**Background**

Small farms, building sites and warehouses move loads and pull light implements with tractors that are too wide for their rows and gates, or by hand. They want an unmanned, battery-driven, four-wheeled farm carrier that takes trailers and mounted tools at its rear. A worker drives it by remote control or phone, leads it on foot, or lets it run by itself.

**Goals**

- Peak power 20 kW; drawbar pull 6.5 kN; 150 kg resting on the hitch, which takes an ISO 8755 drawbar eye.
- At least 9 km/h on the level.
- Climb 15 degrees with 150 kg on the hitch. Stay parked on 15 degrees without power, with a 750 kg unbraked trailer.
- Turn round inside a 2.2 m circle.
- Four hours' work at an average of 3 kW; full again in eight hours from a 230 V, 16 A outlet.
- Stop within 2 m from full speed on dry, level ground, by hand at the machine, by radio, or when link or power fails. A dead machine must still be towable.

**Constraints**

- Pass a 1.35 m gate; at most 1.85 m long and 1.4 m high.
- At most 800 kg, to travel on a common trailer.
- At least 125 mm of ground clearance.
- Below 60 V DC, even while charging.
- Rain, mud, dust and 40 °C summer heat.
- Brakes can be serviced without taking out a drive.
- 100 machines a year at a middle price.
- The maker is a general machinery builder with its own fabrication, machining, finishing and assembly. Foundries, forges, moulders, plastics and rubber firms, electronics houses and catalogue suppliers are within reach.

# The design

**Pull, grip and turning**

The 2.2 m circle decides the steering. With front wheels steered to 45 degrees and a wheelbase near 700 mm, the outer corner sweeps more than 3 m. So I steer by speed difference between the sides, and the machine turns on the spot. Its furthest corner, on the tyres' lugs, is 879 mm from the middle, which makes a 1.76 m circle.

Skidding costs torque. I budget 610 kg, or 5.98 kN. With a 722 mm wheelbase, a 907 mm track and a grip of 0.8, each side must push 0.8 x 5.98 x 361/907 = 1.9 kN, or 610 N m at a 320 mm tyre radius. A wheelbase of 1,100 mm would need 930 N m, so the wheels stay close together. At the pieces' 700 kg the 610 N m become 700. Both are above the drives' rated 555, so it can turn on the spot only briefly. A wider track would help too, but the gate is 1.35 m and the fenders already take 1.18.

The pull asks for more: 6.5 kN x 0.32 m / 2 = 1,040 N m a side. A motor of 32 N m peak, a 20:1 planetary gearbox and a 27:14 chain stage make 38.6:1. At 90 % efficiency that gives 1,111 N m. A 15-tooth pinion would give 1,037, just too little, with nothing left for the tyres' rolling drag. Chains of 42 and 58 links round the 14 teeth set the wheelbase. At 3,000 rpm the wheels turn at 77.8 rpm, which is 9.4 km/h.

The hitch must sit low. I estimate the centre of mass 12 mm ahead of the middle. About the rear wheels the weight then gives 2.23 kN m, and 150 kg on the pin, 333 mm behind the axle, takes 0.49 of it. At 400 mm height a pull of 6.5 kN would take 2.6 kN m and lift the nose. At 218 mm it takes 1.42, and the front wheels keep about 0.4 kN, or 0.9 if the machine comes out at 700 kg. At the drives' full 6.9 kN and 610 kg they keep 0.3. Much lower, the pin and its tether would use up the ground clearance. The 25 mm pin spans 83 mm between jaw centres: 6.9 kN x 83/4 = 143 N m, or 93 MPa.

Those light front wheels also rule out four hub motors. Under full pull the rear wheels carry 96 % of the load, so each rear motor would have to make nearly the whole side's torque. One drive per side, chained to both wheels, sends the torque where the grip is.

**Two drives between two chain cases**

The chassis is a tub folded from 4.76 mm S355, 630 mm wide, with a chain case along each side. The sprocket's pitch radius is 109 mm, so the peak chain pull is 1,111/0.109 = 10.2 kN. A 16B-1 chain breaks at 60 kN, a factor of nearly six; 12B-1 on the same diameter would leave less than three. The sprockets dip 10 mm into oil, and bulkheads beside each axle tie the case's walls together.

Gearbox, motor, brake and encoder reach 382 mm inward from one chain wall, and the two walls stand 390 mm apart. The two drives therefore lie side by side, 210 mm apart, the right one being the left one turned half round. That leaves 8 mm behind each encoder, too little to pull a brake off its shaft. A recess 50 mm deep in the opposite chain wall gives the room, and brake and encoder come down through a belly hatch.

Idlers would be one more wearing part in the oil. Instead each axle housing slides 20 mm on its pad, is set by a jack screw and is clamped by four M12 bolts. Each stub axle, forged in 42CrMo4, runs in two 30209 taper roller bearings. Its weakest place is the 35.2 mm neck at the end of the spline. There a rear wheel's 96 % share, 9.8 kN of chain pull on a 60 mm lever, gives 137 MPa of bending, and 1,066 N m gives 125 MPa of shear: 256 MPa together, against a yield of some 650 when tempered. Fatigue at this notch is still to be worked out.

The brakes sit on the motor shafts, where the gearing helps them. Parked on 15 degrees with 750 kg in tow, and 700 kg taken for the machine, each needs 1,450 x 9.81 x sin 15° x 0.16/38.6 = 15.3 N m. At the wheels that would be 590 N m a side. I buy spring-applied brakes of 23 N m. Two cable handles at the rear release them for towing, and switches keep the drives off until both levers are home.

**A battery that holds the nose down**

Four hours at 3 kW need 12 kWh. In lead-acid at about 35 Wh/kg that weighs some 340 kg, and the machine would come to about 950 kg, over the limit. Sixteen iron-phosphate cells of 280 Ah give 51.2 V and 14.3 kWh for 86 kg, and 58 V on charge stays under 60 V.

Low in the tub would be the best place for them, but the drives fill its middle and leave about 410 mm at each end for a stack of nearly 600. So the battery stands on a tray above, which the height limit allows, well forward against the hitch load. The cells are clamped between end plates with foam that takes up swelling. Twenty kilowatts draw 390 A through a 400 A fuse, the contactor, keyed plugs and an isolator.

The inverters are screwed to the tub floor beside their motors. The drives lose an estimated 1.8 kW at rated power. Two rear fans push 260 m³/h down ducts into the drive bay, and that air takes about 87 W per kelvin, so it warms by some 20 K. Liquid cooling would add a pump, a radiator and hoses to keep clean. Skirts close the bay's sides, a baffle forces the air along the motors' ribs, and it leaves through the front plate.

The controls hang on an aluminium rack behind the battery, so the lid stays free. A draw-wire sensor behind the front plate lets a worker lead the machine. A two-channel safety controller takes the four stop buttons, the radio stop and the interlocks. It opens the contactor and drops the inverters' enable line, and the brakes close. The inverters' power cables run mostly in the tub, and the signal leads to the front run in two harnesses along the upper frame.

**What a hundred a year allows**

A moulded body would need large tools for few parts. Hood, nose and panels are 1.52 mm DC01, laser-cut, folded and powder-coated; the fenders are 1.9 mm S355. The shape is made of flat facets because the press brake makes those. The roof pod, camera housings and air ducts are printed. The axle housings, at 400 a year, justify a sand-casting pattern, and the axles a forging. Motors, gearboxes, brakes, chains, wheels and all electronics but the vehicle's own control board are bought.

The axle cartridges are built and shimmed on the bench, then pushed through sprockets already lowered into their cases. Drives, tray, battery, frame and controls follow from above, then the body, with hatches and wheels last. To reach a whole drive, the battery is hoisted out, the rear panel taken off and the tray drawn to the rear.

**Against the brief**

- Size: met. 1,184 mm wide over the fenders, 1,640 long, 1,255 to the beacon, against 1,350, 1,850 and 1,400. Turning circle: met, under 1.8 m even with the axles slid out for worn chains.
- Ground clearance: met on unloaded tyres, against 125 mm. The hitch pin's end is at 150 mm and its clip's tether hangs to about 141; if loaded tyres sink more than 16 mm, it must be shortened.
- Mass: met under the 800 kg limit, but the pieces add up to about 700 kg against my 610 kg budget.
- Power: 20 kW as battery draw if the pack holds 50 V at 400 A, which is to be worked out; the shafts give less by the losses. The 24 V converter can add 10 A to the drives' 390, so at full power the 400 A fuse has nothing in hand; it and its circuit must be rated higher.
- Pull: not shown. The drives give 2 x 1.11/0.32 = 6.9 kN, where a 15-tooth pinion would stop at 6.48, but only for short times; rated torque gives half. It also needs a grip of 0.87 at 610 kg with 150 kg on the hitch, and more without, which soft soil won't offer. The tyres' rolling drag comes off the 6.9 kN, so the pull left at the hitch is to be measured; drag over 0.4 kN, 5 % of the loaded weight, calls for stronger motors. How long and on what ground it must pull so hard is a question for the buyer.
- Hitch load of 150 kg: met, with 34 MPa in the lower jaw against 355, though with full pull the front wheels are nearly unloaded. So the inverters ease the pull as soon as the inertial sensor finds the nose starting to lift; to be tested. The 25 mm pin sits loosely in the 40 mm eye and will knock; a barrel-shaped sleeve on it is to be designed.
- Mounted tools: missed. On the clevis they swing and pitch; a rigid mount must be added, which isn't in the model yet.
- Speed: 9.4 km/h. Tyres roll smaller under load, and at 77.8 rpm a radius below 307 mm would miss the 9 km/h; to be measured.
- Climbing 15 degrees with 150 kg hitched: met on torque, about 345 N m a side for a 700 kg machine against 555 rated; grip to be tested. Torque is capped at 600 N m with the nose up, and a 750 kg trailer needs 590 on that slope just to be held, so it has to take gentler ones. The inverters close the brakes by themselves when the encoders show it rolling back or outrunning its command.
- Parking: the brakes hold, at 15.3 of 23 N m, but the tyres need a grip of about 0.6; to be tested. Two chocks for the trailer's wheels, not in the model yet, are to come with the machine and ride on the trailer; once they are laid, its own tyres need only tan 15°, or 0.27. Nobody lays them when it stops unattended, so by itself it may take such a trailer only onto slopes where its tyres alone have been shown to hold both.
- Endurance: met with new cells, 14.3/3 = 4.8 hours against four; below 84 % of that capacity they must be replaced. Charging at 3.3 kW: met, about five hours of eight.
- Voltage: met, 58 V on charge against 60.
- Stopping: I estimate 0.56 g, or 0.6 m plus reaction time, for which the 2 m leave 0.5 s; to be tested. Lost link or power closes the brakes too. With stop buttons at the rear alone, a person at the front or side would depend on the radio stop and the cameras, so each slanted corner of the nose carries one too, 860 mm up.
- Running by itself: missed. No safety-rated sensor stops it before it touches anyone, and that is the weakest point of the layout. It needs such sensors over front, sides and rear, which the model doesn't have; their range and its speed have to be worked out together, with room left for a worker who leads it. They must be in before it is released. A trailer or tool blocks the rear ones, so with either hitched it may back up only while a worker steers it and sees what is behind.
- Towing when dead: met with both brakes released, up to 9.4 km/h, the motors' 3,000 rpm. Brake service through the hatches: met, 63 mm of room for a 55 mm brake.
- Rain, mud, dust and 40 °C: to be tested.
- Price: not costed.

design.py (build123d, millimetres) builds the pieces and their assembly, and ends with product, the parts list, where each made piece names the folder of its shop programs. Its other words: bodies: what moves as one, the first standing still; joins: how the copies of a body hold; joints: a tree, each at 0 in the pose drawn; couples: gears, screws, belts and cables; rolls: how it runs on the floor; cables: drawn only; order: each copy with the way it comes from, and how far; show: about six seconds of the product at work; along: threaded on before the wire is fixed; carries: the load of its use; yearly: how many are made in a year; spec: the ratings, loads, sizes and flows of such a product; drives: what moves each axis; tools: tool points with their payload. Part 1 of 6:

FILE: design.py
"""A skid-steered, battery-driven farm carrier. x runs to the rear, the left side is -y."""
import math
from collections import namedtuple

from build123d import *


# Stock sheet and plate, and the inside radius that the brake gives each
SKIN, SHEET, STRONG, PLATE, SLAB = 1.52, 1.9, 3.04, 4.76, 12.7
BEND_RADIUS = {SKIN: 1.6, SHEET: 2.5, STRONG: 3.5, PLATE: 9}  # the body's sharp creases are bends
EDGE_BREAK = 0.3  # the cut edges of bodywork and tub are brushed to this between laser and brake; the roots of corner welds stay square
LIGHT_BREAK = 0.2  # on the front side panel, either face of which may be a weld's root
CLEAR = {3: 3.4, 4: 4.5, 5: 5.5, 6: 6.6, 8: 9, 10: 11, 12: 13.5}  # ISO 273 medium
PITCH = {3: 0.5, 4: 0.7, 5: 0.8, 6: 1, 8: 1.25, 10: 1.5, 12: 1.75, 16: 1.5}  # M16 is fine
FLATS = {5: 8, 6: 10, 8: 13, 10: 16, 12: 18}
CLINCH_HOLE, COUNTERSINK = {5: 6.4, 6: 8.7}, 2.24  # an ISO 10642 head, in diameters
RIVET_NUT_HOLE, RIVET_NUT_HEAD = 9, 1.5  # M6, flat head
STUD_HOLE, STUD_FLANGE = {6: 8.5, 8: 10.5}, 1  # the holes clear a weld stud's flange
GASKET, GASKET_GAP, GASKET_SPACER = 6, 4, 10  # closed-cell foam, squeezed a third down to the spacers round its screws
GASKET_HOLE = GASKET_SPACER - 0.4  # the foam grips each spacer
AIR_SLOT, AIR_PITCH = (70, 8), 20  # outlets for the fans' air, too narrow for a finger

# Wheels
WHEELBASE, TRACK = 722, 907
TYRE_R, TYRE_W, CARCASS_R = 320, 203, 288
TYRE_WALL = 10
LUGS, LUG_W, LUG_SWEEP, LUG_STEPS = 17, 23, 30, (40, 90, 140)
LUG_ANGLES = (-11, -8, -5, -8)  # first left-hand lug from the top: left front, left rear, right rear, right front
STUD_ANGLES = (8, 16, 0, 0)  # first wheel stud from the top
RIM_LIP_R, BEAD_R, WELL_R, DISC_T = 196, 177.8, 152, 5
WHEEL_FACE, WHEEL_PCD, WHEEL_PILOT, WHEEL_STUDS = 449, 139.7, 95, 5  # 5 x 139.7 wheel face, M12 x 1.5
AXLE_Z = TYRE_R

# Tub
TUB_END, TUB_SIDE, TUB_BOTTOM, TUB_TOP = 619.5, 315, 162, 638
TUB_X, TUB_Y, FLOOR = TUB_END - PLATE, TUB_SIDE - PLATE, TUB_BOTTOM + PLATE  # inside faces
VENT_X, VENT_Z = ((50, 352), (414, 560)), 620
WINDOW = (400, 160, 465)  # length, height and level of the chain window
CROSS, CROSS_WALL = 50.8, 2
CHAIN_WALL_Y, CHAIN_WALL_TOP, SERVICE_HOLE = 200, TUB_TOP - CROSS, 80
BULKHEAD_X, CHAIN_WAY_Y, CHAIN_WAY_Z = (230, 505), 214, ((190, 285), (400, 480))  # each side of each axle
LEDGE_W, LEDGE_SCREW_Y, CHAIN_COVER_X = 12, 288, (-485, -215, 40, 215, 485)
CHAIN_COVER_L = 2 * BULKHEAD_X[1] + LEDGE_W
HATCH_X, HATCH, HATCH_LAP, HATCH_EDGE = 145, (180, 320), 15, 12  # an opening in the floor under each drive; from it to the screws, and on to the hatch's edge
RECESS_X, RECESS_Z, RECESS_DEPTH, RECESS_LAND = (25, 185), (190, 470), 50, 5  # the other side's encoder and brake slide off their shaft into it, and go down to the hatch
DRAIN_X, DRAIN_Y, DRAIN_D = 560, (-255, 0, 255), 10
OIL_LEVEL, OIL_PLUG, OIL_WAY, BREATHER_X = 215, 16, 24, 350  # each chain case holds 5 l of oil, in which the sprockets dip
TUBE, TUBE_WALL, RAIL_WALL = 25.4, 1.5, 3
RAIL_FRONT = -565
SIDE_COVER = ((-320, 620), (320, 620), (320, 440), (235, 440), (235, 350), (-235, 350), (-235, 440), (-320, 440))
SIDE_COVER_R, SIDE_GASKET_W = 8, 30  # the cover is stiff enough to keep its gasket squeezed by 28 % between the screws
SIDE_COVER_AT = [*((-300 + 140 * k, 603) for k in range(5)), (-305, 455), (305, 455), *((140 * k - 210, 365) for k in range(4))]

# White body
BODY_Y = 325
BODY_IN = BODY_Y - SKIN
NOSE_X, NOSE_Y, NOSE_CREASE_X, NOSE_BACK_X = -787, 196, -703, -612  # inside faces
NOSE_BOTTOM, NOSE_SEAM, NOSE_TOP, SEAM = 552, 776, 985, 0.6
COVER_X, COVER_STEP, COVER_WING_Y, COVER_MID_Y, COVER_BACK_X = -TUB_END - SKIN, 21, 222, 204, -566
COVER_NOTCH_Y, CORNER_Y, CORNER_Z = (295, 315), (229, 314), 296
CORNER_SCREW_Y, CORNER_SCREW_Z = (238, 304), (305, 502)
COVER_EYE = (-591, 750)
WIRE_Z, WIRE_HOLE, WIRE_PLATE, WIRE_PLATE_DROP = 501, 36, 88, 17
PANEL_SPLIT_X, PANEL_BOTTOM, PANEL_TOP, SLIT_END_X = -105, 716, 1046, -480
TAIL_X, TAIL_KNEE_Z, TAIL_TOP_X = 735, 872, 669
SILL_BOTTOM, SILL_STEP, SILL_EYE = 664, (625, 680), (580, 685)
REAR_X, REAR_RETURN_X, REAR_BOTTOM, REAR_TOP = 774, 745, 440, 700
CHEEK_Y, CHEEK_BOTTOM, CHEEK_TOP, CHEEK_SCREW_Y = 320, 445, 676, 285

# Hood, by its inside faces
HOOD_Y, ROOF_Y, PEAK_X, PEAK_Z, EAVE_Z = 330, 290, -374, 1168, 1127
FRONT_SLOPE, REAR_SLOPE = 18, 4.4
HOOD_FRONT_X, HOOD_FRONT_Y, HOOD_CREASE_X = -791, 196, -705
BROW_X, BROW_Y, BROW_Z, ROOF_CORNER_X = -761, 178, 998, -702
HOOD_TAIL_X, ROOF_END_X = 682, 642
HEM_FRONT_Z, HEM_CREASE_Z, HEM_TAIL_Z = 940, 949, 1022
HEM = ((HOOD_CREASE_X, 957), (-165, 1003), (-165, 1039), (-107, 1039), (-107, 999), (HOOD_TAIL_X, HEM_TAIL_Z))
LIGHT_X, LIGHT_BAND, LIGHT_T = (-700, -680, 488, 468), (0.1, 0.7), 2.5  # ends of its edges; its share of the chamfer
BOW_X, BOW_W, BOW_TOP_Y, HOOD_SCREW_Y = (-250, 480), 44, 240, 180

# Fender, by its underside: the section at the peak, and where each edge ends
FENDER_Y = BODY_Y + SHEET
FENDER_PEAK = ((-302, FENDER_Y, 826), (-302, FENDER_Y, 866), (-262, 545, 822), (-246, 590, 772), (-225, 590, 741))
FENDER_FRONT_X, FENDER_REAR_X = (-640, -697, -618, -577, -527), (715, 735, 653, 611, 560)
FENDER_FRONT_SLOPE, FENDER_REAR_SLOPE, FENDER_LIP = 23, 4.8, 17
FENDER_SCREW_DROP, GUSSET_REACH, GUSSET_DEPTH, GUSSET_FOOT = (22, 67), 190, 80, (-24, 16)  # under its top, and from the post

# Sensor housings and roof pod
CAMERA = (140, 25, 30)  # width, height, depth
EYE_W, EYE_Z, EYE_TOP_X, EYE_BOTTOM_X, EYE_SCREW_Y = 378, (903, 973), -843, -825, 140
EYE_CAMERA_Z = 950
SIDE_EYE_X, SIDE_EYE, SIDE_EYE_Z, SIDE_CAMERA_Z, SIDE_EYE_SCREW = -405, (167, 37, 50), 952, 980, 60
POD_Y, POD_EDGE, POD_TOP_EDGE, POD_SEAM = 96, 5, 2, (1, 0.5)  # the seam's width and depth
POD_WALL, POD_GAP = 3, 0.15  # the pod stands on its inserts
POD_TOP = ((-663, 1102), (-624, 1145), (-523, 1145), (-481, 1175), (-322, 1175))
PUCK_X, PUCK_D, PUCK_H = -570, 56, 20
BEACON_X, BEACON_D, BEACON_H, BEACON_HOLE = -370, 62, 80, 50

# Upper frame
SILL_Y = BODY_IN - TUBE / 2
FRAME_Y = SILL_Y - RIVET_NUT_HEAD
POST_X, TOP_RAIL_Z = (-547, -200, 200, 600), 1032
SILL_Z = TUB_TOP + 1.5 * TUBE
FRAME_L, FRAME_MID = POST_X[-1] - POST_X[0] + TUBE, (POST_X[0] + POST_X[-1]) / 2
FRONT_BAR_X = -597  # the battery is hoisted out behind it
TOP_RAIL_L, TOP_RAIL_MID = POST_X[-1] - FRONT_BAR_X + TUBE, (FRONT_BAR_X + POST_X[-1]) / 2
FRAME_STUD_X, SILL_STUD_X, PANEL_SCREW_X = (-460, 0, 500), (-400, 80, 440), (-520, -300, -40, 250, 520)
BOW_SCREW_X, REAR_SCREW_Y = [x + k * BOW_W / 4 for x in BOW_X for k in (-1, 1)], (-200, 0, 200)

# Axle cartridge, in mm from the middle of the vehicle
PAD, PAD_T, SPIGOT, SPIGOT_WAY = (192, 210), 12, 110, 110.2
PAD_FACE = TUB_SIDE + PAD_T
SLIDE_IN, SLIDE_OUT = 3, 17  # each housing slides on its pad: in, to close a new chain; out, for 3 % of wear on the short chain and 2.2 % on the long
SLIDE = SLIDE_IN + SLIDE_OUT
HOUSING_FLANGE, HOUSING_FLANGE_T, FLANGE_CORNER, HOUSING_BOLT, WASHER_T = (172, 202), 12, 16, (62, 86), 2.5  # a socket passes the wheel flange to each bolt
HOUSING_D, HOUSING_END, NIPPLE_Y, NIPPLE_THREAD = 114, 434.5, 376, 9  # its end leaves the wheel flange a narrow gap, which keeps mud off the seal
JACK_LUG, JACK_Y, JACK_L = (44, 35), PAD_FACE + 7, 50
BEARING_BORE, BEARING_OD, BEARING_T, CONE_W, CUP_W = 45, 85, 20.75, 19, 16  # 30209
CUP_SEAT, HOUSING_SPIGOT = BEARING_OD - 0.06, SPIGOT - 0.16  # R7 and d8
INNER_CONE, OUTER_CONE, SHIM = 306, 417, 0.5  # their backs; the shim is picked for 0.05 of end play
SEAL_D, SEAL_OD, SEAL_W, SEAL_DEPTH = 80, 100, 12, 14  # the outer cone, 77 over its rollers, passes through the seal
ORING_D, ORING_CORD, ORING_GROOVE = 138, 3, (4.1, 2.3)  # a face seal in the pad: width and depth of its groove
AXLE_FLANGE, AXLE_FLANGE_T, AXLE_BOSS_H, AXLE_END = 176, 13, 13, 206
SEAT_D, SEAT_START, AXLE_THREAD, RELIEF = 40, 221, 35, (32.6, 3.15)  # M35 x 1.5 for a KM7 nut
SPLINE_TEETH, SPLINE_MODULE, SPLINE_TIP, SPLINE_PLAY, SPLINE_L, HUB_MOUTH = 38, 1, 39.8, 0.12, 50, 41
Teeth = namedtuple("Teeth", "angle shift root bore")  # of an involute spline; root is the shaft's, and bore the hub's
GEARBOX_SPLINE, AXLE_SPLINE = Teeth(30, 0.45, 37.6, 38), Teeth(25, -0.1, 35.3, 36)  # the first is DIN 5480 W40 x 1 x 38
SPLINE_END, HOB_RUN_OUT = 291, 10.5
TAB_W, TAB_DEPTH, TAB_T, STUD_SEAT = 6.35, 2.5, 1.25, 13
CAP_D, CAP_H, CAP_SEAT, CAP_DEPTH = 52, 4, 40, 8

# Chain drive, ISO 606 16B-1
CHAIN_PITCH, ROLLER, CHAIN_INSIDE, LINK_W, CHAIN_W, LINK_H = 25.4, 15.88, 17.02, 25.45, 36.1, 21.08
CLOSING_LINK, CLOSING_PIN = 3, 5.4  # the connecting link's pins stand so much prouder: toward the chain wall on the short chain, toward the side cover on the long
PINION_TEETH, SPROCKET_TEETH, LINKS = 14, 27, (42, 58)
PINION_X, PINION_Z = 105, 397
ROW_MID, ROW_OFFSET, TOOTH_W, TOOTH_CHAMFER = 262, 21, 15.88, 2
HUB_L, HUB_NOSE, HUB_D, HUB_FLANGE, HUB_FLANGE_T, HUB_PCD = 88, 58, 70, 124, 16, 98
PINION_START, PINION_HUB, PINION_RECESS, PINION_BORE_L = 215, 88, 60, 70
ROW_Y = (ROW_MID - ROW_OFFSET, ROW_MID + ROW_OFFSET)  # short chain, long chain

# Drive unit: flanges with a 130 spigot and four M10 on 165
GEAR_RATIO, FLANGE_SPIGOT, FLANGE_PCD, FLANGE_SQUARE = 20, 130, 165, 142
GEARBOX_L, ADAPTER_T, MOTOR_L, MOTOR_D, MOTOR_SHAFT = 160, 14, 140, 190, 24
# Two brakes of 23 N m give 5.5 kN at the tyres. With the rotors' inertia they stop it at 0.56 g, under the 0.69 g that would lift the rear wheels.
# Towing limit: 750 kg without a brake of its own, which takes 15.3 N m each on 15 degrees. A heavier trailer has a spring brake that the implement socket holds off.
BRAKE_D, BRAKE_L, BRAKE_PCD, BRAKE_BORE, ENCODER_D, ENCODER_L = 130, 55, 112, 20, 58, 24
BRAKE_FLANGE_T, BRAKE_DISC, ARMATURE_T, BRAKE_GAP = 8, (95, 9), 7, 0.3
RELEASE_Y, RELEASE_Z, RELEASE_L, RELEASE_THREAD = 140, 337, 60, 16  # a handle in the tub's rear plate pulls each brake's lever by a cable
LEVER_ARM, LEVER_W, YOKE_Z = 115, 12, 37  # the lever hangs down, over the hatch
STOP_FOOT, STOP_FLANGE = (28, 78), (-48, (92, 127), 52)  # the cable stop's screws; x, ends and height of its flange
FERRULE_L, FERRULE_THREAD, FERRULE_OUT = 20, 18, 9  # the ferrule is the cable's adjuster
SWITCH_D, SWITCH_L, SWITCH_THREAD, SWITCH_GAP = 12, 60, 50, 1  # an inductive switch sees the lever only while it is home
MOTOR_RIB = (8, 5, 14)  # pitch, gap and depth
BRACKET_W, BRACKET_BOTTOM, BRACKET_BOLT_X, BRACKET_BOLT_Z, NOTCH_W = 230, 275, 98, 100, 150
PHASE_Y, PHASE_Z, SENSOR_GLAND = (0, 30, 60), 115, (14, 12)  # the motor's lead exits

# Battery
TRAY_X, TRAY_Y, TRAY_H, TRAY_STUD_Y = 612, 198, 70, 150
DECK = TUB_TOP + STRONG
CASE_X, CASE_Y, CASE_TOP, CASE_FLANGE, CASE_FOOT, FOOT_STUD_Y = (-524, 291), 191, 890, 26, 52, 165  # well forward, against the load on the hitch
LIFT_EAR, LIFT_HOLE = (66, 50), 22
CASE_IN, CASE_FLOOR, LID_Z = CASE_Y - SHEET, DECK + SHEET, CASE_TOP + GASKET_GAP
LID_TOP, RIM_Z = LID_Z + SHEET, CASE_TOP - PLATE
LID_SCREW_OUT, LID_PITCHES = 14, (9, 4)  # from the case's wall; along and across it
CELL, CELL_CORNER, CELL_POLES, CELL_ROW, CELL_FRONT, CELL_PAD = (72, 174, 204), 3, 123, 8, -468, 3
FILM, SHIMS = 1, 4  # a self-adhesive separator lies between each two cells; those at the front of a row are added or left out until the end pads are squeezed a third
CELL_PITCH = CELL[0] + FILM
CELL_Y, CELL_Z = (CELL_PITCH + CELL_POLES) / 2, CASE_FLOOR + SKIN + CELL_PAD
POLE_Z, CELL_BACK = CELL_Z + CELL[2] + 3, CELL_FRONT + CELL_ROW * CELL_PITCH - FILM
END_PAD, END_GAP, CLAMP_PLAY = 6, 4, 0.6  # soft foam takes up the cells' swelling
SIDE_PAD, SIDE_PAD_Z = 3, (110, 190)  # a hard, smooth strip on each side of the stack, which passes the case's wall with 1 mm to spare
CRADLE_PLAY, CRADLE_H, CRADLE_SCREW, CRADLE_WINDOW = 0.5, 30, (45, 18), (160, 110)  # each row stands in a cradle that hangs on the clamp plates
CRADLE_W, CRADLE_L = CELL[1] + 2 * (CRADLE_PLAY + FILM), CELL_BACK - CELL_FRONT - 10  # inside its flanges, and along them
SLEEVE_D, SLEEVE_WALL = 2 * CELL_Y - CELL[1], 6.8  # round the tie rods, between the rows
HOLD_DOWN, HOLD_DOWN_Z, HOLD_DOWN_SCREW, CELL_VENT = (50, 26), CELL_Z + CELL[2] + 2.5, (11, 830), 22
BUSBAR_W, LINK_PITCH, ROD_Z, CLAMP_SCREW_Z = 26, 96, (700, 800), (720, 810)
BUSBAR_BOW = (44, 12)  # span and height; 0.5 mm of swelling pulls on a pole with 40 N
SHELF_X, SHELF_Z = CELL_BACK + 29, 790
BAY_X = [CELL_BACK - CELL[0] / 2 + LINK_PITCH + k * CELL_PITCH for k in (0, 1)]
FUSE_Y, SHUNT_Y, CONTACTOR_Y = (-150, -CELL_PITCH / 2), CELL_PITCH / 2, (-150, -104)
BMS_X, BMS = CELL_BACK + 94, (100, 190, 40)
AUX_Y, AUX_Z, AUX_PLUG_L, POWER_PLUG_L, POWER_FLANGE = (-85, -51, -17, 17, 51, 85), 674, 42, 62, (27, 4)  # every lead of the battery ends in a plug

# Electrics
INVERTER_X, INVERTER, SPREADER, SPREADER_T = 365, (150, 240, 66), (200, 330), 6.35
POLE_X, DC_Y, INVERTER_FOOT = 330, (40, 100), (60, 133)
INVERTER_Z = FLOOR + SPREADER_T
FLOOR_MOUTH_D = 5 + 2 * EDGE_BREAK  # the inverters' M5 holes lie open under the tub, and are countersunk there
TERMINAL_COVER, TERMINAL_SCREWS = ((-6, 75), (-118, 78), 42), ((35, -70), (8, 45))
LUGS_BY_AREA = {35: (8.2, 12.2, 17), 50: (10, 14, 20), 70: (11.5, 16.5, 22)}  # DIN 46235: bore, barrel and palm for each mm2
PHASE_D, LINK_D, MAIN_D = 10, 13, 16  # 35, 50 and 70 mm2 over their insulation
CHARGER, CHARGER_FINS, CHARGER_Z, CHARGER_SCREW = (120, 270, 190), 37, 455, (70, 148)  # its fins stand upright
WIRE_UNIT, WIRE_SCREW_Y = (90, 90, 90), 58
RACK_X, RACK_Z, RACK_LIP, RACK_SCREW_X, RACK_EAR = (357, 614), 930, 20, (400, 555), 15  # the controls hang behind the battery, whose lid stays free
BOX_X, BOX_Y, BOX, BOX_WALL, BOX_FOOT = 490, 20, (200, 360, 80), 4, (112, 166)
BOX_FRONT_Y, BOX_REAR_Y, BOX_GLAND_H = (-135, -85, -35, 35, 70, 105, 145), (-135, -85, -35, 5), 23
BOARD, BOARD_Y, BOARD_SCREW, BOSS_H = (140, 150, 1.6), -85, (64, 69), 12
COMPUTER, COMPUTER_Y, RADIO, RADIO_Y = (110, 104, 46), 70, (100, 30, 34), 145
MODULE_EAR, COLD_PLATE = 3, (160, 144, SPREADER_T)
SINK_Y, SINK, SINK_BASE, SINK_FIN, SINK_SCREW = 90, (190, 142, 30), 5, (2, 10), (72, 55)  # under the box's floor; a fin's thickness and pitch
CONVERTER_Y, CONVERTER = 247, (180, 76, 44)
SAFETY_Y, SAFETY = -230, (150, 110, 48)
FAN, FAN_T, FAN_HOLES, FAN_Y, FAN_Z, STOP_Y = 140, 38, 124.5, 115, 787, 255
FRONT_STOP_Z = 860  # on the nose's slanted corners, within reach from the front and the sides
SOCKET_Y, SOCKET_Z, ISOLATOR, ISOLATOR_SPAN = 150, 585, (70, 80, 62), 48
JUNCTION, SOCKET_L, STOP_L, KEY_SWITCH_L, KEY_SWITCH_UP = (56, 90, 45), 50, 45.5, 43.5, 70
EARTH_Y, EARTH_Z, RING_T, RING_MOUTH = (-200, -225), 520, 2, 16
EARTH_SEAT, EARTH_NUT = 2, 6.8  # a washer round the stud's flange lies on bare metal, and a nut on it gives the lug a full seat
CLIP_D, HARNESS_D, CLIP_BAND, CLIP_LEG, CLIP_T = 8, 18, 2.8, 10, 2.2  # what the clips hold; from its side to the seat, and to the screw
FLOOR_CLIP, HARNESS_Z = (-28, -110), 990
TRAY_OPENINGS = ((-490, -270), (-230, -10), (30, 250))  # the battery's floor closes them
POWER_WAYS, CHARGE_WAY_X, INLET_WAY = ((440, 24), (415, 100)), 372, (-170, 470)  # grommets in tray and rear plate
SKIRT_WAY_X, SKIRT_WAY_Z = (-445, -475, 385, 410), 614  # and in the left skirt
POWER_WAY_D, CHARGE_WAY_D, PLATE_WAY_D = 32, 25, 14  # the plugs pass through the first two
POLE_THREAD = 16  # depth of the M8 in each power terminal

# Cooling. The drives lose 1.8 kW at their rated power; 260 m3/h of filtered air takes it away at a rise of 20 K.
# Ducts lead the fans' air into the drive bay, which tray and skirts close; the baffle's window forces it along the motors' ribs.
# A spout on each duct blows another 20 m3/h under the control rack. It holds the computer's 25 W and the radio's 4 W at 18 K above the outside air.
SPOUT_BORE, SPOUT_BORES, SPOUT_ROOT, SPOUT_L, SPOUT_ANGLE = 10, 8, (678, 836), 80, 45
DUCT_X, DUCT_WALL, DUCT_FLANGE, DUCT_GAP, AIR_WAY_X = (435, 610), 2, 10, 1, (440, 560)
DUCT_MOUTH = TAIL_X - SKIN - FAN_T
SKIRT_Y, SKIRT_Z = CHAIN_WALL_Y - PLATE - SHEET - SKIN, (CHAIN_WALL_TOP - 32, TUB_TOP - 0.5)
BAFFLE_Y, BAFFLE_WINDOW, RELEASE_WAY = 184, (200, 90), (18, 291)  # where the left release cable passes it

# Clevis hitch. It is low and close to the axle: at 6.5 kN of pull with 1.5 kN on the jaw, the front wheels keep 0.9 kN.
# Between its jaws an ISO 8755 eye pitches and rolls 20 degrees.
HITCH_BASE, HITCH_T, HITCH_BOLT, HITCH_GAP, HITCH_REACH, HITCH_PIN, HITCH_Z = (200, 112), 9.53, (75, 28), 70, 65, 25, 218
HITCH_BACKING_Z, HITCH_HANDLE, TETHER_AT, TETHER_HOLE = 288, (10, 100), (-38, 30), 5


X, Y, Z = Vector(1, 0, 0), Vector(0, 1, 0), Vector(0, 0, 1)
UP = (Align.CENTER, Align.CENTER, Align.MIN)
DOWN = (Align.CENTER, Align.CENTER, Align.MAX)
BOTH = (-1, 1)


def seats(way, points):
    """Places for fasteners: z points out of the work, along way."""
    return [Plane(origin=tuple(p), z_dir=way).location for p in points]


def sunk(places, depth):
    """The same places, so much deeper in the work."""
    return [p * Pos(0, 0, -depth) for p in places]


def behind(places, depth):
    """The same places seen from the far side of the work."""
    return [p * Pos(0, 0, -depth) * Rot(180, 0, 0) for p in places]


def seen_from(frame, places):
    return [frame.location.inverse() * p for p in places]


def ring(pcd, count, z=0, start=0):
    return [Rot(0, 0, start + 360 * k / count) * Pos(pcd / 2, 0, z) for k in range(count)]


def grid(x, y, z=0):
    return [Pos(i * x, j * y, z) for i in BOTH for j in BOTH]


def drill(places, d, depth, above=0.5):
    with Locations(*sunk(places, -above)):
        Cylinder(d / 2, depth + above, align=DOWN, mode=Mode.SUBTRACT)


def countersink(places, d):
    with Locations(*places):
        Cone(0, COUNTERSINK * d / 2, COUNTERSINK * d / 2, align=DOWN, mode=Mode.SUBTRACT)


def slots(places, travel, width, depth):
    """Slots along each place's x, down from it."""
    for place in places:
        with BuildSketch(Plane(place), mode=Mode.PRIVATE) as slot:
            SlotCenterToCenter(travel, width)
        extrude(slot.sketch, amount=-depth, mode=Mode.SUBTRACT)


def air_slots(plane, count):
    with BuildSketch(plane, mode=Mode.PRIVATE) as row:
        with GridLocations(0, AIR_PITCH, 1, count):
            SlotOverall(*AIR_SLOT)
    extrude(row.sketch, amount=PLATE + 1, both=True, mode=Mode.SUBTRACT)


def boss(places, d, height):
    with Locations(*places):
        Cylinder(d / 2, height, align=UP)


def block(x, y, z, mode=Mode.ADD):
    """A box between two values on each axis."""
    with Locations((sum(x) / 2, sum(y) / 2, sum(z) / 2)):
        Box(*(abs(b - a) for a, b in (x, y, z)), mode=mode)


def outline(points, plane=Plane.XY, radius=0):
    with BuildSketch(plane, mode=Mode.PRIVATE) as sketch:
        Polygon(*points, align=None)
        if radius:
            fillet(sketch.vertices(), radius)
    return sketch.sketch


def turn(profile, mode=Mode.ADD):
    """Revolves (radius, z) corners about z."""
    revolve(outline(profile, Plane.XZ), axis=Axis.Z, mode=mode)


def hexagon(flats, low, high, mode=Mode.ADD):
    corners = [(p.position.X, p.position.Y) for p in ring(flats / math.cos(math.pi / 6), 6)]
    extrude(outline(corners, Plane.XY.offset(low)), amount=high - low, dir=Z, mode=mode)


def slope(angle):
    return Vector(math.cos(math.radians(angle)), 0, math.sin(math.radians(angle)))


def slide(point, way, x):
    """The point moved along way until it reaches x."""
    return Vector(point) + way * ((x - Vector(point).X) / way.X)


def flipped(points):
    return [Vector(Vector(p).X, -Vector(p).Y, Vector(p).Z) for p in points]


def across(*points):
    """A facet that is symmetric about the middle plane, from the corners of one half."""
    return [*points, *flipped(points[::-1])]


def walls(path, low, high):
    """Upright facets along a path in plan."""
    return [[(*a, low), (*b, low), (*b, high), (*a, high)] for a, b in zip(path, path[1:])]


def strips(section, way):
    """Facets swept from a section."""
    points = [Vector(p) for p in section]
    return [[a, b, b + way, a + way] for a, b in zip(points, points[1:])]


def rims(facet):
    """Each edge of a facet as (start, end, the way into the facet)."""
    pairs = list(zip(facet, facet[1:] + facet[:1]))
    normal = sum((a.cross(b) for a, b in pairs), Vector()).normalized()
    return [(a, b, normal.cross(b - a).normalized()) for a, b in pairs]


def shared(parent, child):
    """The edges along which two facets meet, if they do."""
    for a, b, inward in rims(parent):
        along = (b - a).normalized()
        for c, d, onward in rims(child):
            low, high = sorted(((c - a).dot(along), (d - a).dot(along)))
            if max((p - a).cross(along).length for p in (c, d)) < 1e-4 and min(high, (b - a).length) - max(low, 0) > 1:
                return (a, b, inward), (c, d, onward)


def bend(root, normal, t, radius, axis, angle, spans):
    """The round between two facets. Each end runs on from the edge of one to the edge of the other, or is square where a flange stops short."""
    hinge = Axis(root + normal * radius, axis)
    lows, highs = ([end(span) for span in spans] for end in (min, max))
    lows, highs = (ends if abs(ends[0] - ends[1]) < 3 else [inner(ends)] * 2 for ends, inner in ((lows, max), (highs, min)))

    def section(low, high, past=0):
        return Wire.make_polygon([root + axis * s + normal * h for s, h in ((low, -past), (high, -past), (high, t + past), (low, t + past))])

    whole = Solid.revolve(Face(section(min(lows), max(highs))), angle, hinge)
    if max(abs(a - b) for a, b in (lows, highs)) < 0.01:
        return whole
    steps = [section(lows[0] + (lows[1] - lows[0]) * k, highs[0] + (highs[1] - highs[0]) * k, 0.5).rotate(hinge, angle * k) for k in (0, 0.5, 1)]
    return (Solid.revolve(Face(section(min(lows) - 1, max(highs) + 1)), angle, hinge) & Solid.make_loft(steps)).solids()[0]


def cut_edges(plate, square=()):
    """The edges of both faces of a flat plate, but for those that stay square: the roots of bends and welds, each a line through two points."""
    edges = [edge for face in plate.faces().sort_by(SortBy.AREA)[-2:] for edge in face.edges()]
    lines = [(Vector(a), (Vector(b) - Vector(a)).normalized()) for a, b in square]
    return [edge for edge in edges if not any(all((Vector(v) - point).cross(way).length < 1e-4 for v in edge.vertices()) for point, way in lines)]


def break_edges(plate, edge, seams=()):
    """Breaks the edges that the flat plate has so far; with an edge of 0 it stays as the laser leaves it."""
    if edge:
        chamfer(cut_edges(plate, seams), edge)


def fold(t, out, *facets, edge=0, seams=()):
    """Folded sheet. The facets give one face with sharp corners, and the metal of the first lies toward out.
    Each further facet is a flange, bent from the earlier one with which it shares an edge. The cut edges are broken by edge, but for the roots of the seams."""
    facets = [[Vector(p) for p in facet] for facet in facets]
    faces = [Face(Wire.make_polygon(facet)) for facet in facets]
    normals = [faces[0].normal_at() * math.copysign(1, faces[0].normal_at().dot(Vector(out)))]
    bends, roots = [], list(seams)
    for child in range(1, len(facets)):
        parent, edges = next((k, e) for k in range(child) if (e := shared(facets[k], facets[child])))
        (start, _, inward), (_, _, onward) = edges
        angle, axis = (-inward).get_angle(onward), onward.cross(inward).normalized()
        away = onward.dot(normals[parent]) < 0
        radius = BEND_RADIUS[t] + (0 if away else t)
        setback = radius * math.tan(math.radians(angle / 2))
        normals.append(normals[parent].rotate(Axis((0, 0, 0), axis), angle))
        for k, (a, b, into) in zip((parent, child), edges):
            past = (b - a).normalized() * 8 * setback
            trim = Face(Wire.make_polygon([a - past - into, b + past - into, b + past + into * setback, a - past + into * setback]))
            faces[k] = faces[k].cut(trim).faces()[0]
            roots += [[p + into * setback + normals[k] * h for p in (a, b)] for h in (0, t)]
        bends.append((parent, child, start, inward, onward, setback, axis, angle, -radius if away else radius))
    solids = [Solid.extrude(face, normal * t) for face, normal in zip(faces, normals)]
    if edge:
        solids = [solid.chamfer(edge, None, free) if (free := cut_edges(solid, roots)) else solid for solid in solids]
    for parent, child, start, inward, onward, setback, axis, angle, radius in bends:
        spans = [[(Vector(v) - start).dot(axis) for v in faces[k].vertices() if abs((Vector(v) - start).dot(into) - setback) < 1e-4]
                 for k, into in ((parent, inward), (child, onward))]
        solids.append(bend(start + inward * setback, normals[parent], t, radius, axis, angle, spans))
    return solids[0].fuse(*solids[1:], tol=1e-5).clean()


def square_tube(size, wall, length):
    """Centred on the origin, along x."""
    with BuildPart(mode=Mode.PRIVATE) as tube:
        with BuildSketch(Plane.YZ):
            RectangleRounded(size, size, 1.5 * wall)
            RectangleRounded(size - 2 * wall, size - 2 * wall, 0.5 * wall, mode=Mode.SUBTRACT)
        extrude(amount=length / 2, both=True)
    return tube.part


def other_hand(shape):
    with BuildPart() as part:
        add(mirror(shape, Plane.XZ, mode=Mode.PRIVATE))
    return part.part


# ---------------------------------------------------------------- where things sit

SIDES = [Location(), Rot(0, 0, 180)]  # the right drive is the left one turned half round
LEFT = Plane.XZ.location  # x to the rear, y up, z out through the left side
AXLES = [side * LEFT * Pos(k * WHEELBASE / 2, AXLE_Z) for side in SIDES for k in BOTH]
DRIVES = [side * LEFT * Pos(-PINION_X, PINION_Z, CHAIN_WALL_Y) for side in SIDES]
PITCH_R = {n: CHAIN_PITCH / 2 / math.sin(math.pi / n) for n in (PINION_TEETH, SPROCKET_TEETH)}
TIP_R = {n: round(r + 5.5) for n, r in PITCH_R.items()}


def chain_run(k):
    """Chain k, clockwise from the pinion at the origin and round its sprocket: its pins, and the angle of a tooth gap of the sprocket."""
    pinion, sprocket = (Vector(), PITCH_R[PINION_TEETH], PINION_TEETH), (Vector(PINION_X + BOTH[k] * WHEELBASE / 2, AXLE_Z - PINION_Z), PITCH_R[SPROCKET_TEETH], SPROCKET_TEETH)
    wheels = [pinion, sprocket, pinion]

    def spoke(wheel, angle):
        return wheel[0] + Vector(wheel[1], 0).rotate(Axis.Z, angle)

    leave = [math.degrees(math.atan2((b[0] - a[0]).Y, (b[0] - a[0]).X) + math.acos((a[1] - b[1]) / (b[0] - a[0]).length)) for a, b in zip(wheels, wheels[1:])]
    runs = [(spoke(a, angle), spoke(b, angle)) for a, b, angle in zip(wheels, wheels[1:], leave)]
    wraps = [(on - off) % 360 * wheel[2] / 360 for wheel, on, off in zip(wheels[1:], leave, leave[1:] + leave[:1])]  # in pitches
    pitch = sum((b - a).length for a, b in runs) / (LINKS[k] - sum(wraps))
    pins, s, gap = [], leave[0] * PINION_TEETH / 360 % 1, None
    for (a, b), wheel, angle, wrap in zip(runs, wheels[1:], leave, wraps):
        run = (b - a).length / pitch
        while s < run + wrap:
            pins.append(a + (b - a) * (s / run) if s < run else spoke(wheel, angle - (s - run) * 360 / wheel[2]))
            s += 1
        s -= run + wrap
        gap = angle - (s + wrap) * 360 / SPROCKET_TEETH if wheel is sprocket else gap
    return pins, gap


def axle_angle(n):
    """Axle n stands so that its sprocket takes the chain's rollers, with a stud as near as may be to its place."""
    teeth = [chain_run(n % 2)[1] + 360 * k / SPROCKET_TEETH for k in range(SPROCKET_TEETH)]
    return min(teeth, key=lambda a: abs((a - 90 + STUD_ANGLES[n] + 36) % 72 - 36))


def fender_level(x):
    """The height of the fender's underside where it meets the body."""
    peak_x, _, peak_z = FENDER_PEAK[1]
    return peak_z - abs(x - peak_x) * math.tan(math.radians(FENDER_FRONT_SLOPE if x < peak_x else FENDER_REAR_SLOPE))


HUBS = [axle * Rot(0, 0, axle_angle(n)) for n, axle in enumerate(AXLES)]
SPROCKETS = [hub * Pos(0, 0, ROW_MID) * Rot(180 * (1 - n % 2), 0, 0) for n, hub in enumerate(HUBS)]  # the hub turned round serves the inner row
TYRES = [Pos(axle.position + Y * math.copysign(TRACK / 2, n - 1.5)) * LEFT * Rot(0, 0, 90 - LUG_ANGLES[n]) for n, axle in enumerate(AXLES)]
RIMS = [min((hub * p for p in ring(0, WHEEL_STUDS, TRACK / 2)), key=lambda rim: rim.x_axis.direction.X) for hub in HUBS]  # each valve stands toward the front
OUTWARD_AXLES = [axle * Rot(0, 0, 180 * (1 - n % 2)) for n, axle in enumerate(AXLES)]  # x points away from the pinion
PADS = [axle * Pos(SLIDE / 2 - SLIDE_IN, 0, TUB_SIDE) for axle in OUTWARD_AXLES]
JACK_LUGS = [pad * Plane((-PAD[0] / 2, 0, 0), -Y, -X).location for pad in PADS]
JACK_NUTS = [lug * Pos(0, JACK_Y - TUB_SIDE, SLAB) for lug in JACK_LUGS]
JACK_SCREWS = sunk(JACK_NUTS, SLAB + (PAD[0] - HOUSING_FLANGE[0] - SLIDE) / 2 + SLIDE_IN - JACK_L)
MOTORS = sunk(DRIVES, GEARBOX_L)
BRAKES = behind(MOTORS, MOTOR_L)
ENCODERS = sunk(BRAKES, -BRAKE_L)
SPROCKET_FACE = ROW_OFFSET - TOOTH_W / 2
PINION_L = ROW_MID + ROW_OFFSET + TOOTH_W / 2 - PINION_START
PINIONS = sunk(DRIVES, CHAIN_WALL_Y - PINION_START)

PAD_HOLES = grid(*HOUSING_BOLT)
HOUSING_WASHERS = [pad * Pos(0, 0, PAD_T + HOUSING_FLANGE_T) * p for pad in PADS for p in PAD_HOLES]
HOUSING_BOLTS = sunk(HOUSING_WASHERS, -WASHER_T)
NIPPLE_AT = Plane((0, HOUSING_D / 2 + 1.5, NIPPLE_Y - PAD_FACE), z_dir=Y).location
NIPPLES = [axle * Pos(0, 0, PAD_FACE) * NIPPLE_AT for axle in AXLES]
OIL_PLUGS = [side * p for side in SIDES for p in (*seats(-Y, [(0, -TUB_SIDE, OIL_LEVEL + OIL_PLUG / 2)]), *seats(-Z, [(0, DRAIN_Y[0], TUB_BOTTOM)]))]  # fill to level, drain
BREATHERS = [side * Pos(BREATHER_X, -ROW_Y[0], CHAIN_WALL_TOP + GASKET_GAP + SHEET) for side in SIDES]
WHEEL_STUD_AT = [h * p for h in HUBS for p in behind(ring(WHEEL_PCD, WHEEL_STUDS, WHEEL_FACE), AXLE_FLANGE_T)]
WHEEL_NUTS = [h * p for h in HUBS for p in ring(WHEEL_PCD, WHEEL_STUDS, WHEEL_FACE + DISC_T)]
SPROCKET_SCREWS = [s * p for s in SPROCKETS for p in ring(HUB_PCD, 6, SPROCKET_FACE + TOOTH_W, 30)]
GEARBOX_SCREWS = [d * p for d in DRIVES for p in ring(FLANGE_PCD, 4, SLAB, 45)]
MOTOR_SCREWS = [m * p for m in MOTORS for p in ring(FLANGE_PCD, 4, ADAPTER_T)]
BRAKE_SCREWS = [b * p for b in BRAKES for p in ring(BRAKE_PCD, 3, BRAKE_L, 90)]
ENCODER_SCREWS = [e * p for e in ENCODERS for p in ring(ENCODER_D + 14, 2, 2)]
COLLAR_SCREW = Plane((10, 0, ENCODER_L + 4), z_dir=X).location
BRACKET_WASHERS = [d * p for d in DRIVES for p in behind(grid(BRACKET_BOLT_X, BRACKET_BOLT_Z), PLATE)]
BRACKET_BOLTS = sunk(BRACKET_WASHERS, -WASHER_T)  # their tips end flush with the bracket
PINION_SCREWS = sunk(PINIONS, -PINION_BORE_L - PLATE)
STOP_HOLES, RELEASE_EYE = [Pos(k * STOP_FOOT[0], STOP_FOOT[1], STRONG) for k in BOTH], Pos(0, LEVER_ARM)
STOP_SCREWS, FERRULE_NUTS = [b * p for b in BRAKES for p in STOP_HOLES], behind([b * RELEASE_EYE for b in BRAKES], 0)
FERRULES = sunk(FERRULE_NUTS, -FERRULE_OUT)
RELEASES = seats(X, [(TUB_END, k * RELEASE_Y, RELEASE_Z) for k in BOTH])
SWITCH_HOLE = Plane((STOP_FLANGE[0], sum(STOP_FLANGE[1]) / 2, YOKE_Z), Y, -X).location
SWITCHES = sunk([b * SWITCH_HOLE for b in BRAKES], -STOP_FLANGE[0] - LEVER_W / 2 - SWITCH_GAP)
SWITCH_NUTS = [b * p for b in BRAKES for p in (SWITCH_HOLE, *behind([SWITCH_HOLE], STRONG))]
SENSOR_AT = Plane((-20, PHASE_Z, 18 - MOTOR_L), X, -Z).location  # the winding sensor's gland, on the motor's terminal box
CHAIN_WALLS = [side * LEFT * Pos(0, 0, CHAIN_WALL_Y) for side in SIDES]
RECESS_ENDS = [wall * Plane((sum(RECESS_X) / 2, z, 0), X * -k, Y * k).location for wall in CHAIN_WALLS for z, k in zip(RECESS_Z, BOTH)]
HATCHES = [Pos(k * HATCH_X, 0, TUB_BOTTOM) * Rot(180, 0, 0) for k in BOTH]
HATCH_HOLES = [Pos(i * (HATCH[0] / 2 + HATCH_LAP), j * (HATCH[1] / 2 + HATCH_LAP), STRONG) for i in (-1, 0, 1) for j in (-1, 0, 1) if i or j]
HATCH_SCREWS = [hatch * p for hatch in HATCHES for p in HATCH_HOLES]
BULKHEADS = [[side * Plane((k * x, 0, 0), -Y, -X).location for side in SIDES for k in BOTH] for x in BULKHEAD_X]
SERVICE_PLUGS = behind(sunk(AXLES, -CHAIN_WALL_Y), PLATE)
WALL_HOLES = [s * p for s in SIDES for p in seats(Y, [(x, -SKIRT_Y, CHAIN_WALL_TOP - 18) for x in CHAIN_COVER_X])]
WALL_SCREWS = [p * Pos(0, 0, SKIN * (n % 5 == 2)) for n, p in enumerate(WALL_HOLES)]  # the middle one holds the baffle too
LEDGE_SCREWS = [s * Pos(x, -LEDGE_SCREW_Y, CHAIN_WALL_TOP + GASKET_GAP + SHEET) for s in SIDES for x in CHAIN_COVER_X]
SIDE_COVER_SCREWS = [p for k in BOTH for p in seats(Y * k, [(x, k * (TUB_SIDE + GASKET_GAP + PLATE), z) for x, z in SIDE_COVER_AT])]

CORNER_SCREWS = seats(-X, [(COVER_X - SKIN, k * y, z) for k in BOTH for y in CORNER_SCREW_Y for z in CORNER_SCREW_Z])
FRAME_STUDS = [Pos(x, k * SILL_Y, TUB_TOP + TUBE) for k in BOTH for x in FRAME_STUD_X]
SILL_STUDS = [p for k in BOTH for p in seats(-Y * k, [(x, k * BODY_IN, SILL_Z) for x in SILL_STUD_X])]
PANEL_SCREWS = [p for k in BOTH for p in seats(Y * k, [(x, k * BODY_Y, TOP_RAIL_Z) for x in PANEL_SCREW_X])]
FENDER_SCREW_Z = [[fender_level(x) - drop for drop in FENDER_SCREW_DROP[:1 + n // 2]] for n, x in enumerate(POST_X)]  # the last two posts carry gussets
FENDER_HOLES = [p for k in BOTH for p in seats(Y * k, [(x, k * FENDER_Y, z) for x, levels in zip(POST_X, FENDER_SCREW_Z) for z in levels])]
FENDER_SCREWS = [p * Pos(0, 0, PLATE * (p.position.X > 0)) for p in FENDER_HOLES]
GUSSETS = [Pos(x, 0, fender_level(x)) for x in POST_X[2:]]
BOW_Y = FRAME_Y - TUBE / 2 - RIVET_NUT_HEAD
BOW_SCREWS = [p for k in BOTH for p in seats(-Y * k, [(x, k * (BOW_Y - PLATE), TOP_RAIL_Z) for x in BOW_SCREW_X])]
RACK_SCREWS = [p for k in BOTH for p in seats(-Y * k, [(x, k * (BOW_Y - STRONG), TOP_RAIL_Z) for x in RACK_SCREW_X])]
CHEEK_LEVELS = (CHEEK_BOTTOM + 60, CHEEK_TOP - 60)
CHEEK_STUDS = seats(X, [(TUB_END, k * (CHEEK_SCREW_Y - 25), z) for k in BOTH for z in CHEEK_LEVELS])
REAR_COVER_SCREWS = seats(X, [(REAR_X, k * (CHEEK_SCREW_Y + 13), z) for k in BOTH for z in CHEEK_LEVELS])
REAR_PANEL_Z = TOP_RAIL_Z + TUBE / 2 + RIVET_NUT_HEAD + SKIN
REAR_TOP_SCREWS = seats(Z, [(POST_X[-1], y, REAR_PANEL_Z) for y in REAR_SCREW_Y])
REAR_FOOT_SCREWS = seats(Z, [((TAIL_X + REAR_X) / 2 + 2, y, REAR_TOP + SKIN) for y in REAR_SCREW_Y])
HITCH_FACE = Plane((TUB_END, 0, HITCH_Z), Y, X).location
HITCH_BOLTS = [HITCH_FACE * p for p in grid(*HITCH_BOLT, HITCH_T)]
HITCH_PIN_AT = Pos(TUB_END + HITCH_T + HITCH_REACH, 0, HITCH_Z + HITCH_GAP / 2 + SLAB)

FRONT_WAY, REAR_WAY = slope(FRONT_SLOPE), slope(-REAR_SLOPE)
RIDGE, EAVE = Vector(PEAK_X, -ROOF_Y, PEAK_Z), Vector(PEAK_X, -HOOD_Y, EAVE_Z)
FRONT_ROOF, REAR_ROOF = (Plane((PEAK_X, 0, PEAK_Z), way, way.cross(Y)) for way in (FRONT_WAY, REAR_WAY))
FRONT_WING, REAR_WING = (Plane((FENDER_PEAK[1][0], 0, FENDER_PEAK[1][2]), way, way.cross(Y)) for way in (slope(FENDER_FRONT_SLOPE), slope(-FENDER_REAR_SLOPE)))


def on_roof(x, y, lift=0):
    """A place on the roof's inside face, with z square to it."""
    roof = FRONT_ROOF if x < PEAK_X else REAR_ROOF
    return roof.location * Pos((x - PEAK_X) / roof.x_dir.X, y, lift)


HOOD_SCREWS = [on_roof(x, k * HOOD_SCREW_Y, SKIN) for x in BOW_X for k in BOTH]
POD_SCREWS = behind([on_roof(x, k * (POD_Y - 10)) for x in (-630, -480) for k in BOTH], 0)
EYE_TILT = math.degrees(math.atan2(EYE_BOTTOM_X - EYE_TOP_X, EYE_Z[1] - EYE_Z[0]))
EYE_FACE = Plane(slide((EYE_BOTTOM_X, 0, EYE_Z[0]), slope(90 + EYE_TILT), EYE_BOTTOM_X - (EYE_CAMERA_Z - EYE_Z[0]) * math.tan(math.radians(EYE_TILT))), -Y, -slope(EYE_TILT)).location
SIDE_EYES = [Pos(SIDE_EYE_X, 0, 0) * side * LEFT * Pos(0, SIDE_EYE_Z, BODY_Y) for side in SIDES]
SIDE_CAMERA = Pos(0, SIDE_CAMERA_Z - SIDE_EYE_Z, SIDE_EYE[1] - 12)
CAMERAS = [EYE_FACE * Pos(0, 0, -CAMERA[2] - 2), *(eye * SIDE_CAMERA for eye in SIDE_EYES)]
CAMERA_HOLES, CAMERA_PLUG = [Pos(k * 40, 0) for k in BOTH], Pos(0, -6)
CAMERA_SCREWS = [c * p for c in CAMERAS for p in behind(CAMERA_HOLES, 4)]
SIDE_EYE_HOLES = behind([Pos(k * SIDE_EYE_SCREW, 9) for k in BOTH], SKIN)
EYE_SCREWS = [*seats(X, [(NOSE_X, k * EYE_SCREW_Y, EYE_Z[0] + 18) for k in BOTH]), *(eye * p for eye in SIDE_EYES for p in SIDE_EYE_HOLES)]

EYE_LEAD = slide((CAMERAS[0] * CAMERA_PLUG).position, slope(EYE_TILT), NOSE_X)
EYE_GROMMETS = [*seats(X, [EYE_LEAD]), *behind([eye * Pos(0, SIDE_CAMERA.position.Y) * CAMERA_PLUG for eye in SIDE_EYES], SKIN)]
PUCK_AT, BEACON_AT = Pos(PUCK_X, 0, POD_TOP[1][1]), Pos(BEACON_X, 0, POD_TOP[-1][1])

TRAY_STUDS = grid(TUB_X - CROSS / 2, TRAY_STUD_Y, TUB_TOP)
FOOT_STUDS = [Pos(x + k * (CASE_FOOT - 13), j * FOOT_STUD_Y, DECK) for x, k in zip(CASE_X, BOTH) for j in BOTH]
LID_SPAN = (CASE_X[1] - CASE_X[0] + 2 * LID_SCREW_OUT, 2 * (CASE_Y + LID_SCREW_OUT))
LID_SCREWS = [Pos(sum(CASE_X) / 2 + (i / LID_PITCHES[0] - 0.5) * LID_SPAN[0], (j / LID_PITCHES[1] - 0.5) * LID_SPAN[1], LID_TOP)
              for i in range(LID_PITCHES[0] + 1) for j in range(LID_PITCHES[1] + 1) if i in (0, LID_PITCHES[0]) or j in (0, LID_PITCHES[1])]
CELL_X = [CELL_FRONT + CELL[0] / 2 + n * CELL_PITCH for n in range(CELL_ROW)]
SEPARATOR_X = [*(CELL_FRONT - n * FILM for n in range(SHIMS, 0, -1)), *(x + CELL[0] / 2 for x in CELL_X[:-1])]
SEPARATORS = [Plane((x, k * CELL_Y, CELL_Z + CELL[2] / 2), Y, X).location for x in SEPARATOR_X for k in BOTH]
CELLS = [Pos(x, k * CELL_Y, CELL_Z) * Rot(0, 0, 180 * (n % 2)) for k in BOTH for n, x in enumerate(CELL_X)]
CELL_POLE_AT = [Pos(x, k * CELL_Y + j * CELL_POLES / 2, POLE_Z) for k in BOTH for x in CELL_X for j in BOTH]
BUSBARS = [*(Pos(x + CELL_PITCH / 2, k * (CELL_Y + (-1) ** n * CELL_POLES / 2), POLE_Z) for k in BOTH for n, x in enumerate(CELL_X[:-1])),
           Pos(CELL_X[0], 0, POLE_Z) * Rot(0, 0, 90),
           Pos(sum(BAY_X) / 2, FUSE_Y[0], POLE_Z)]
PACK_LINKS = [Pos(BAY_X[0] - LINK_PITCH / 2, y, POLE_Z) for y in (FUSE_Y[1], SHUNT_Y)]
BAY_PAIRS = ([Vector(BAY_X[0], y) for y in FUSE_Y], [Vector(x, SHUNT_Y) for x in BAY_X], [Vector(BAY_X[1], y) for y in CONTACTOR_Y])
BAY_UNITS = [Plane((a + b) / 2 + Z * SHELF_Z, (b - a).cross(Z), Z).location for a, b in BAY_PAIRS]
BAY_SPANS, BAY_POLES = [(b - a).length for a, b in BAY_PAIRS], [Pos(p + Z * POLE_Z) for pair in BAY_PAIRS for p in pair]
BAY_FEET = [Pos(k * 23, 0, 4) for k in BOTH]
BAY_SCREWS = [unit * p for unit in BAY_UNITS for p in BAY_FEET]
CLAMP_X = (SEPARATOR_X[0] - END_GAP, CELL_BACK + END_GAP)
STACK_L, STACK_MID = CLAMP_X[1] - CLAMP_X[0], sum(CLAMP_X) / 2


def tab_screws(t, y, z):
    """Through the tabs, t thick, at both ends of both rows, into the clamp plates."""
    return [p for k in BOTH for p in seats(X * k, [(STACK_MID + k * (STACK_L / 2 + PLATE + t), i * CELL_Y + j * y, z) for i in BOTH for j in BOTH])]


HOLD_DOWNS, CRADLES = ([Pos(STACK_MID, k * CELL_Y, z) for k in BOTH] for z in (HOLD_DOWN_Z, CELL_Z - CELL_PAD))
HOLD_DOWN_SCREWS, CRADLE_SCREWS = tab_screws(SHEET, *HOLD_DOWN_SCREW), tab_screws(SKIN, CRADLE_SCREW[0], CELL_Z + CRADLE_SCREW[1])
CRADLE_LINERS = [cradle * side * Pos(0, CRADLE_W / 2) for cradle in CRADLES for side in SIDES]
SIDE_PADS = [Pos((CELL_FRONT + CELL_BACK) / 2, 0, CELL_Z) * side * Pos(0, -CELL_Y - CELL[1] / 2) for side in SIDES]
CLAMP_PLATES = [Pos(CLAMP_X[0], 0, 0) * Rot(0, 0, 180), Pos(CLAMP_X[1], 0, 0)]
CLAMP_HOLES = [p for k in BOTH for p in seats(Y * k, [(x + j * 26, k * CASE_Y, z) for x, j in zip(CLAMP_X, BOTH) for z in CLAMP_SCREW_Z])]
RODS = seats(X, [(CELL_BACK + 22, 0, z) for z in ROD_Z])
ROD_NUTS = [*seats(-X, [(CLAMP_X[0] - PLATE, 0, z) for z in ROD_Z]), *seats(X, [(CLAMP_X[1] + PLATE, 0, z) for z in ROD_Z])]
SHELF_HOLES = seats(X, [(CASE_X[1] + SHEET, y, SHELF_Z - 26) for y in (-150, 150)])
BMS_STUDS = [Pos(BMS_X, k * (BMS[1] / 2 + 12), CASE_FLOOR) for k in BOTH]
LUG_RISE = 11  # from a lug's palm to the middle of its barrel
POWER_SOCKETS = [Plane((CASE_X[1] + SHEET, y, POLE_Z + STRONG / 2), Y, X).location for y in (CONTACTOR_Y[1], SHUNT_Y)]
POWER_STUDS = [socket * Pos(k * POWER_FLANGE[0], 0) for socket in POWER_SOCKETS for k in BOTH]
VENT_AT = seats(-X, [(CASE_X[0] - SHEET, 0, POLE_Z)])
AUX_SOCKETS = seats(X, [(CASE_X[1] + SHEET, y, AUX_Z) for y in AUX_Y])

INVERTERS = [side * Pos(-INVERTER_X, 0, INVERTER_Z) for side in SIDES]
INVERTER_SCREWS = [i * p for i in INVERTERS for p in grid(*INVERTER_FOOT, 9)]
FLOOR_MOUTHS = seats(-Z, [(p.position.X, p.position.Y, TUB_BOTTOM) for p in INVERTER_SCREWS])
INVERTER_POLES = [Pos(INVERTER_X - POLE_X, y, INVERTER[2] + 14) for y in (*PHASE_Y, *(-y for y in DC_Y))]
ISOLATOR_AT = Plane((REAR_X - SKIN, 0, SOCKET_Z), Z, -X).location
ISOLATOR_POLES = [Pos(0, k * ISOLATOR_SPAN / 2, ISOLATOR[2]) for k in BOTH]
PHASE_LUGS, LINK_LUGS = ([i * p for i in INVERTERS for p in poles] for poles in (INVERTER_POLES[:3], INVERTER_POLES[3:]))
MAIN_LUGS = [*(p * Pos(0, 0, STRONG) * Rot(0, 0, 180) for p in LINK_LUGS[2:]), *(ISOLATOR_AT * p for p in ISOLATOR_POLES)]
TERMINAL_HOLES = [Pos(*at, INVERTER[2] + TERMINAL_COVER[2]) for at in TERMINAL_SCREWS]
EARTH_STUDS = [Plane((TUB_END, EARTH_Y[0], EARTH_Z), Z, X).location, Plane((REAR_X - SKIN, EARTH_Y[1], EARTH_Z), Z, -X).location]
EARTH_NUTS = sunk(EARTH_STUDS, -EARTH_SEAT)
RING_LUGS = [BAY_POLES[0] * Pos(0, 0, STRONG) * Rot(0, 0, 135), BAY_POLES[3] * Pos(0, 0, STRONG) * Rot(0, 0, 135), *sunk(EARTH_NUTS, -EARTH_NUT)]
POLE_SCREWS = [*sunk(PHASE_LUGS + LINK_LUGS[:2] + MAIN_LUGS[:2] + BAY_POLES[1:3] + BAY_POLES[4:], -STRONG), *sunk(RING_LUGS[:2], -RING_T), *sunk(MAIN_LUGS[2:], -STRONG)]
CHARGER_AT = Plane((TUB_X, 0, CHARGER_Z), Z, -X).location
CHARGER_SCREWS = [CHARGER_AT * p for p in grid(*CHARGER_SCREW, 5)]
WIRE_UNIT_AT = Plane((-TUB_X, 0, WIRE_Z), Y, X).location
WIRE_SCREWS = [WIRE_UNIT_AT * Pos(k * WIRE_SCREW_Y, 0, 5) for k in BOTH]
BOX_AT = Pos(BOX_X, BOX_Y, RACK_Z)
BOX_PORTS = [*seats(-X, [(-BOX[0] / 2, y, BOX_GLAND_H) for y in BOX_FRONT_Y]), *seats(X, [(BOX[0] / 2, y, BOX_GLAND_H) for y in BOX_REAR_Y])]
BOX_LID_HOLES = grid(BOX[0] / 2 - 9, BOX[1] / 2 - 9, BOX[2])
BOARD_HOLES = [Pos(0, BOARD_Y) * p for p in grid(*BOARD_SCREW, BOX_WALL + BOSS_H)]
MODULE_Z = BOX_WALL + COLD_PLATE[2]
MODULE_HOLES = [Pos(k * (size[0] / 2 + 8), y, MODULE_Z + MODULE_EAR) for size, y in ((COMPUTER, COMPUTER_Y), (RADIO, RADIO_Y)) for k in BOTH]
SINK_AT = Pos(0, SINK_Y) * Rot(180, 0, 0)
SINK_HOLES = [SINK_AT * p for p in grid(*SINK_SCREW, SINK_BASE)]
CONVERTER_AT, CONVERTER_FEET = Pos(BOX_X, CONVERTER_Y, RACK_Z), [Pos(k * (CONVERTER[0] / 2 + 12), 0) for k in BOTH]
SAFETY_AT, SAFETY_FEET = Pos(BOX_X, SAFETY_Y, RACK_Z), [Pos(k * (SAFETY[0] / 2 + 12), 0) for k in BOTH]
UNIT_FEET = [unit * p for unit, feet in ((BOX_AT, grid(*BOX_FOOT)), (CONVERTER_AT, CONVERTER_FEET), (SAFETY_AT, SAFETY_FEET)) for p in feet]
CLIP_AT = Pos(*FLOOR_CLIP, FLOOR + CROSS + STUD_FLANGE)
HARNESS_CLIPS = [Plane((x, k * (FRAME_Y - TUBE / 2 - STUD_FLANGE), HARNESS_Z), -Z, -Y * k).location for k in BOTH for x in POST_X[1:3]]
CLIP_STUDS = [clip * Pos(d / 2 + CLIP_LEG, 0, -STUD_FLANGE) for clips, d in (([CLIP_AT], CLIP_D), (HARNESS_CLIPS, HARNESS_D)) for clip in clips]
FANS = [Plane((TAIL_X, k * FAN_Y, FAN_Z), Y, X).location for k in BOTH]
DUCTS = [Pos(0, k * FAN_Y) for k in BOTH]
POWER_GROMMETS, CHARGE_GROMMETS = [Pos(*at, DECK) for at in POWER_WAYS], [Pos(CHARGE_WAY_X, y, DECK) for y in AUX_Y[2:5]]
PLATE_GROMMETS = seats(X, [(TUB_END, *INLET_WAY)])
SKIRT_GROMMETS = seats(Y, [(x, -SKIRT_Y, SKIRT_WAY_Z) for x in SKIRT_WAY_X])
FAN_SCREWS = [f * p for f in FANS for p in grid(FAN_HOLES / 2, FAN_HOLES / 2, 3)]
STOPS = seats(X, [(TAIL_X, k * STOP_Y, FAN_Z) for k in BOTH])
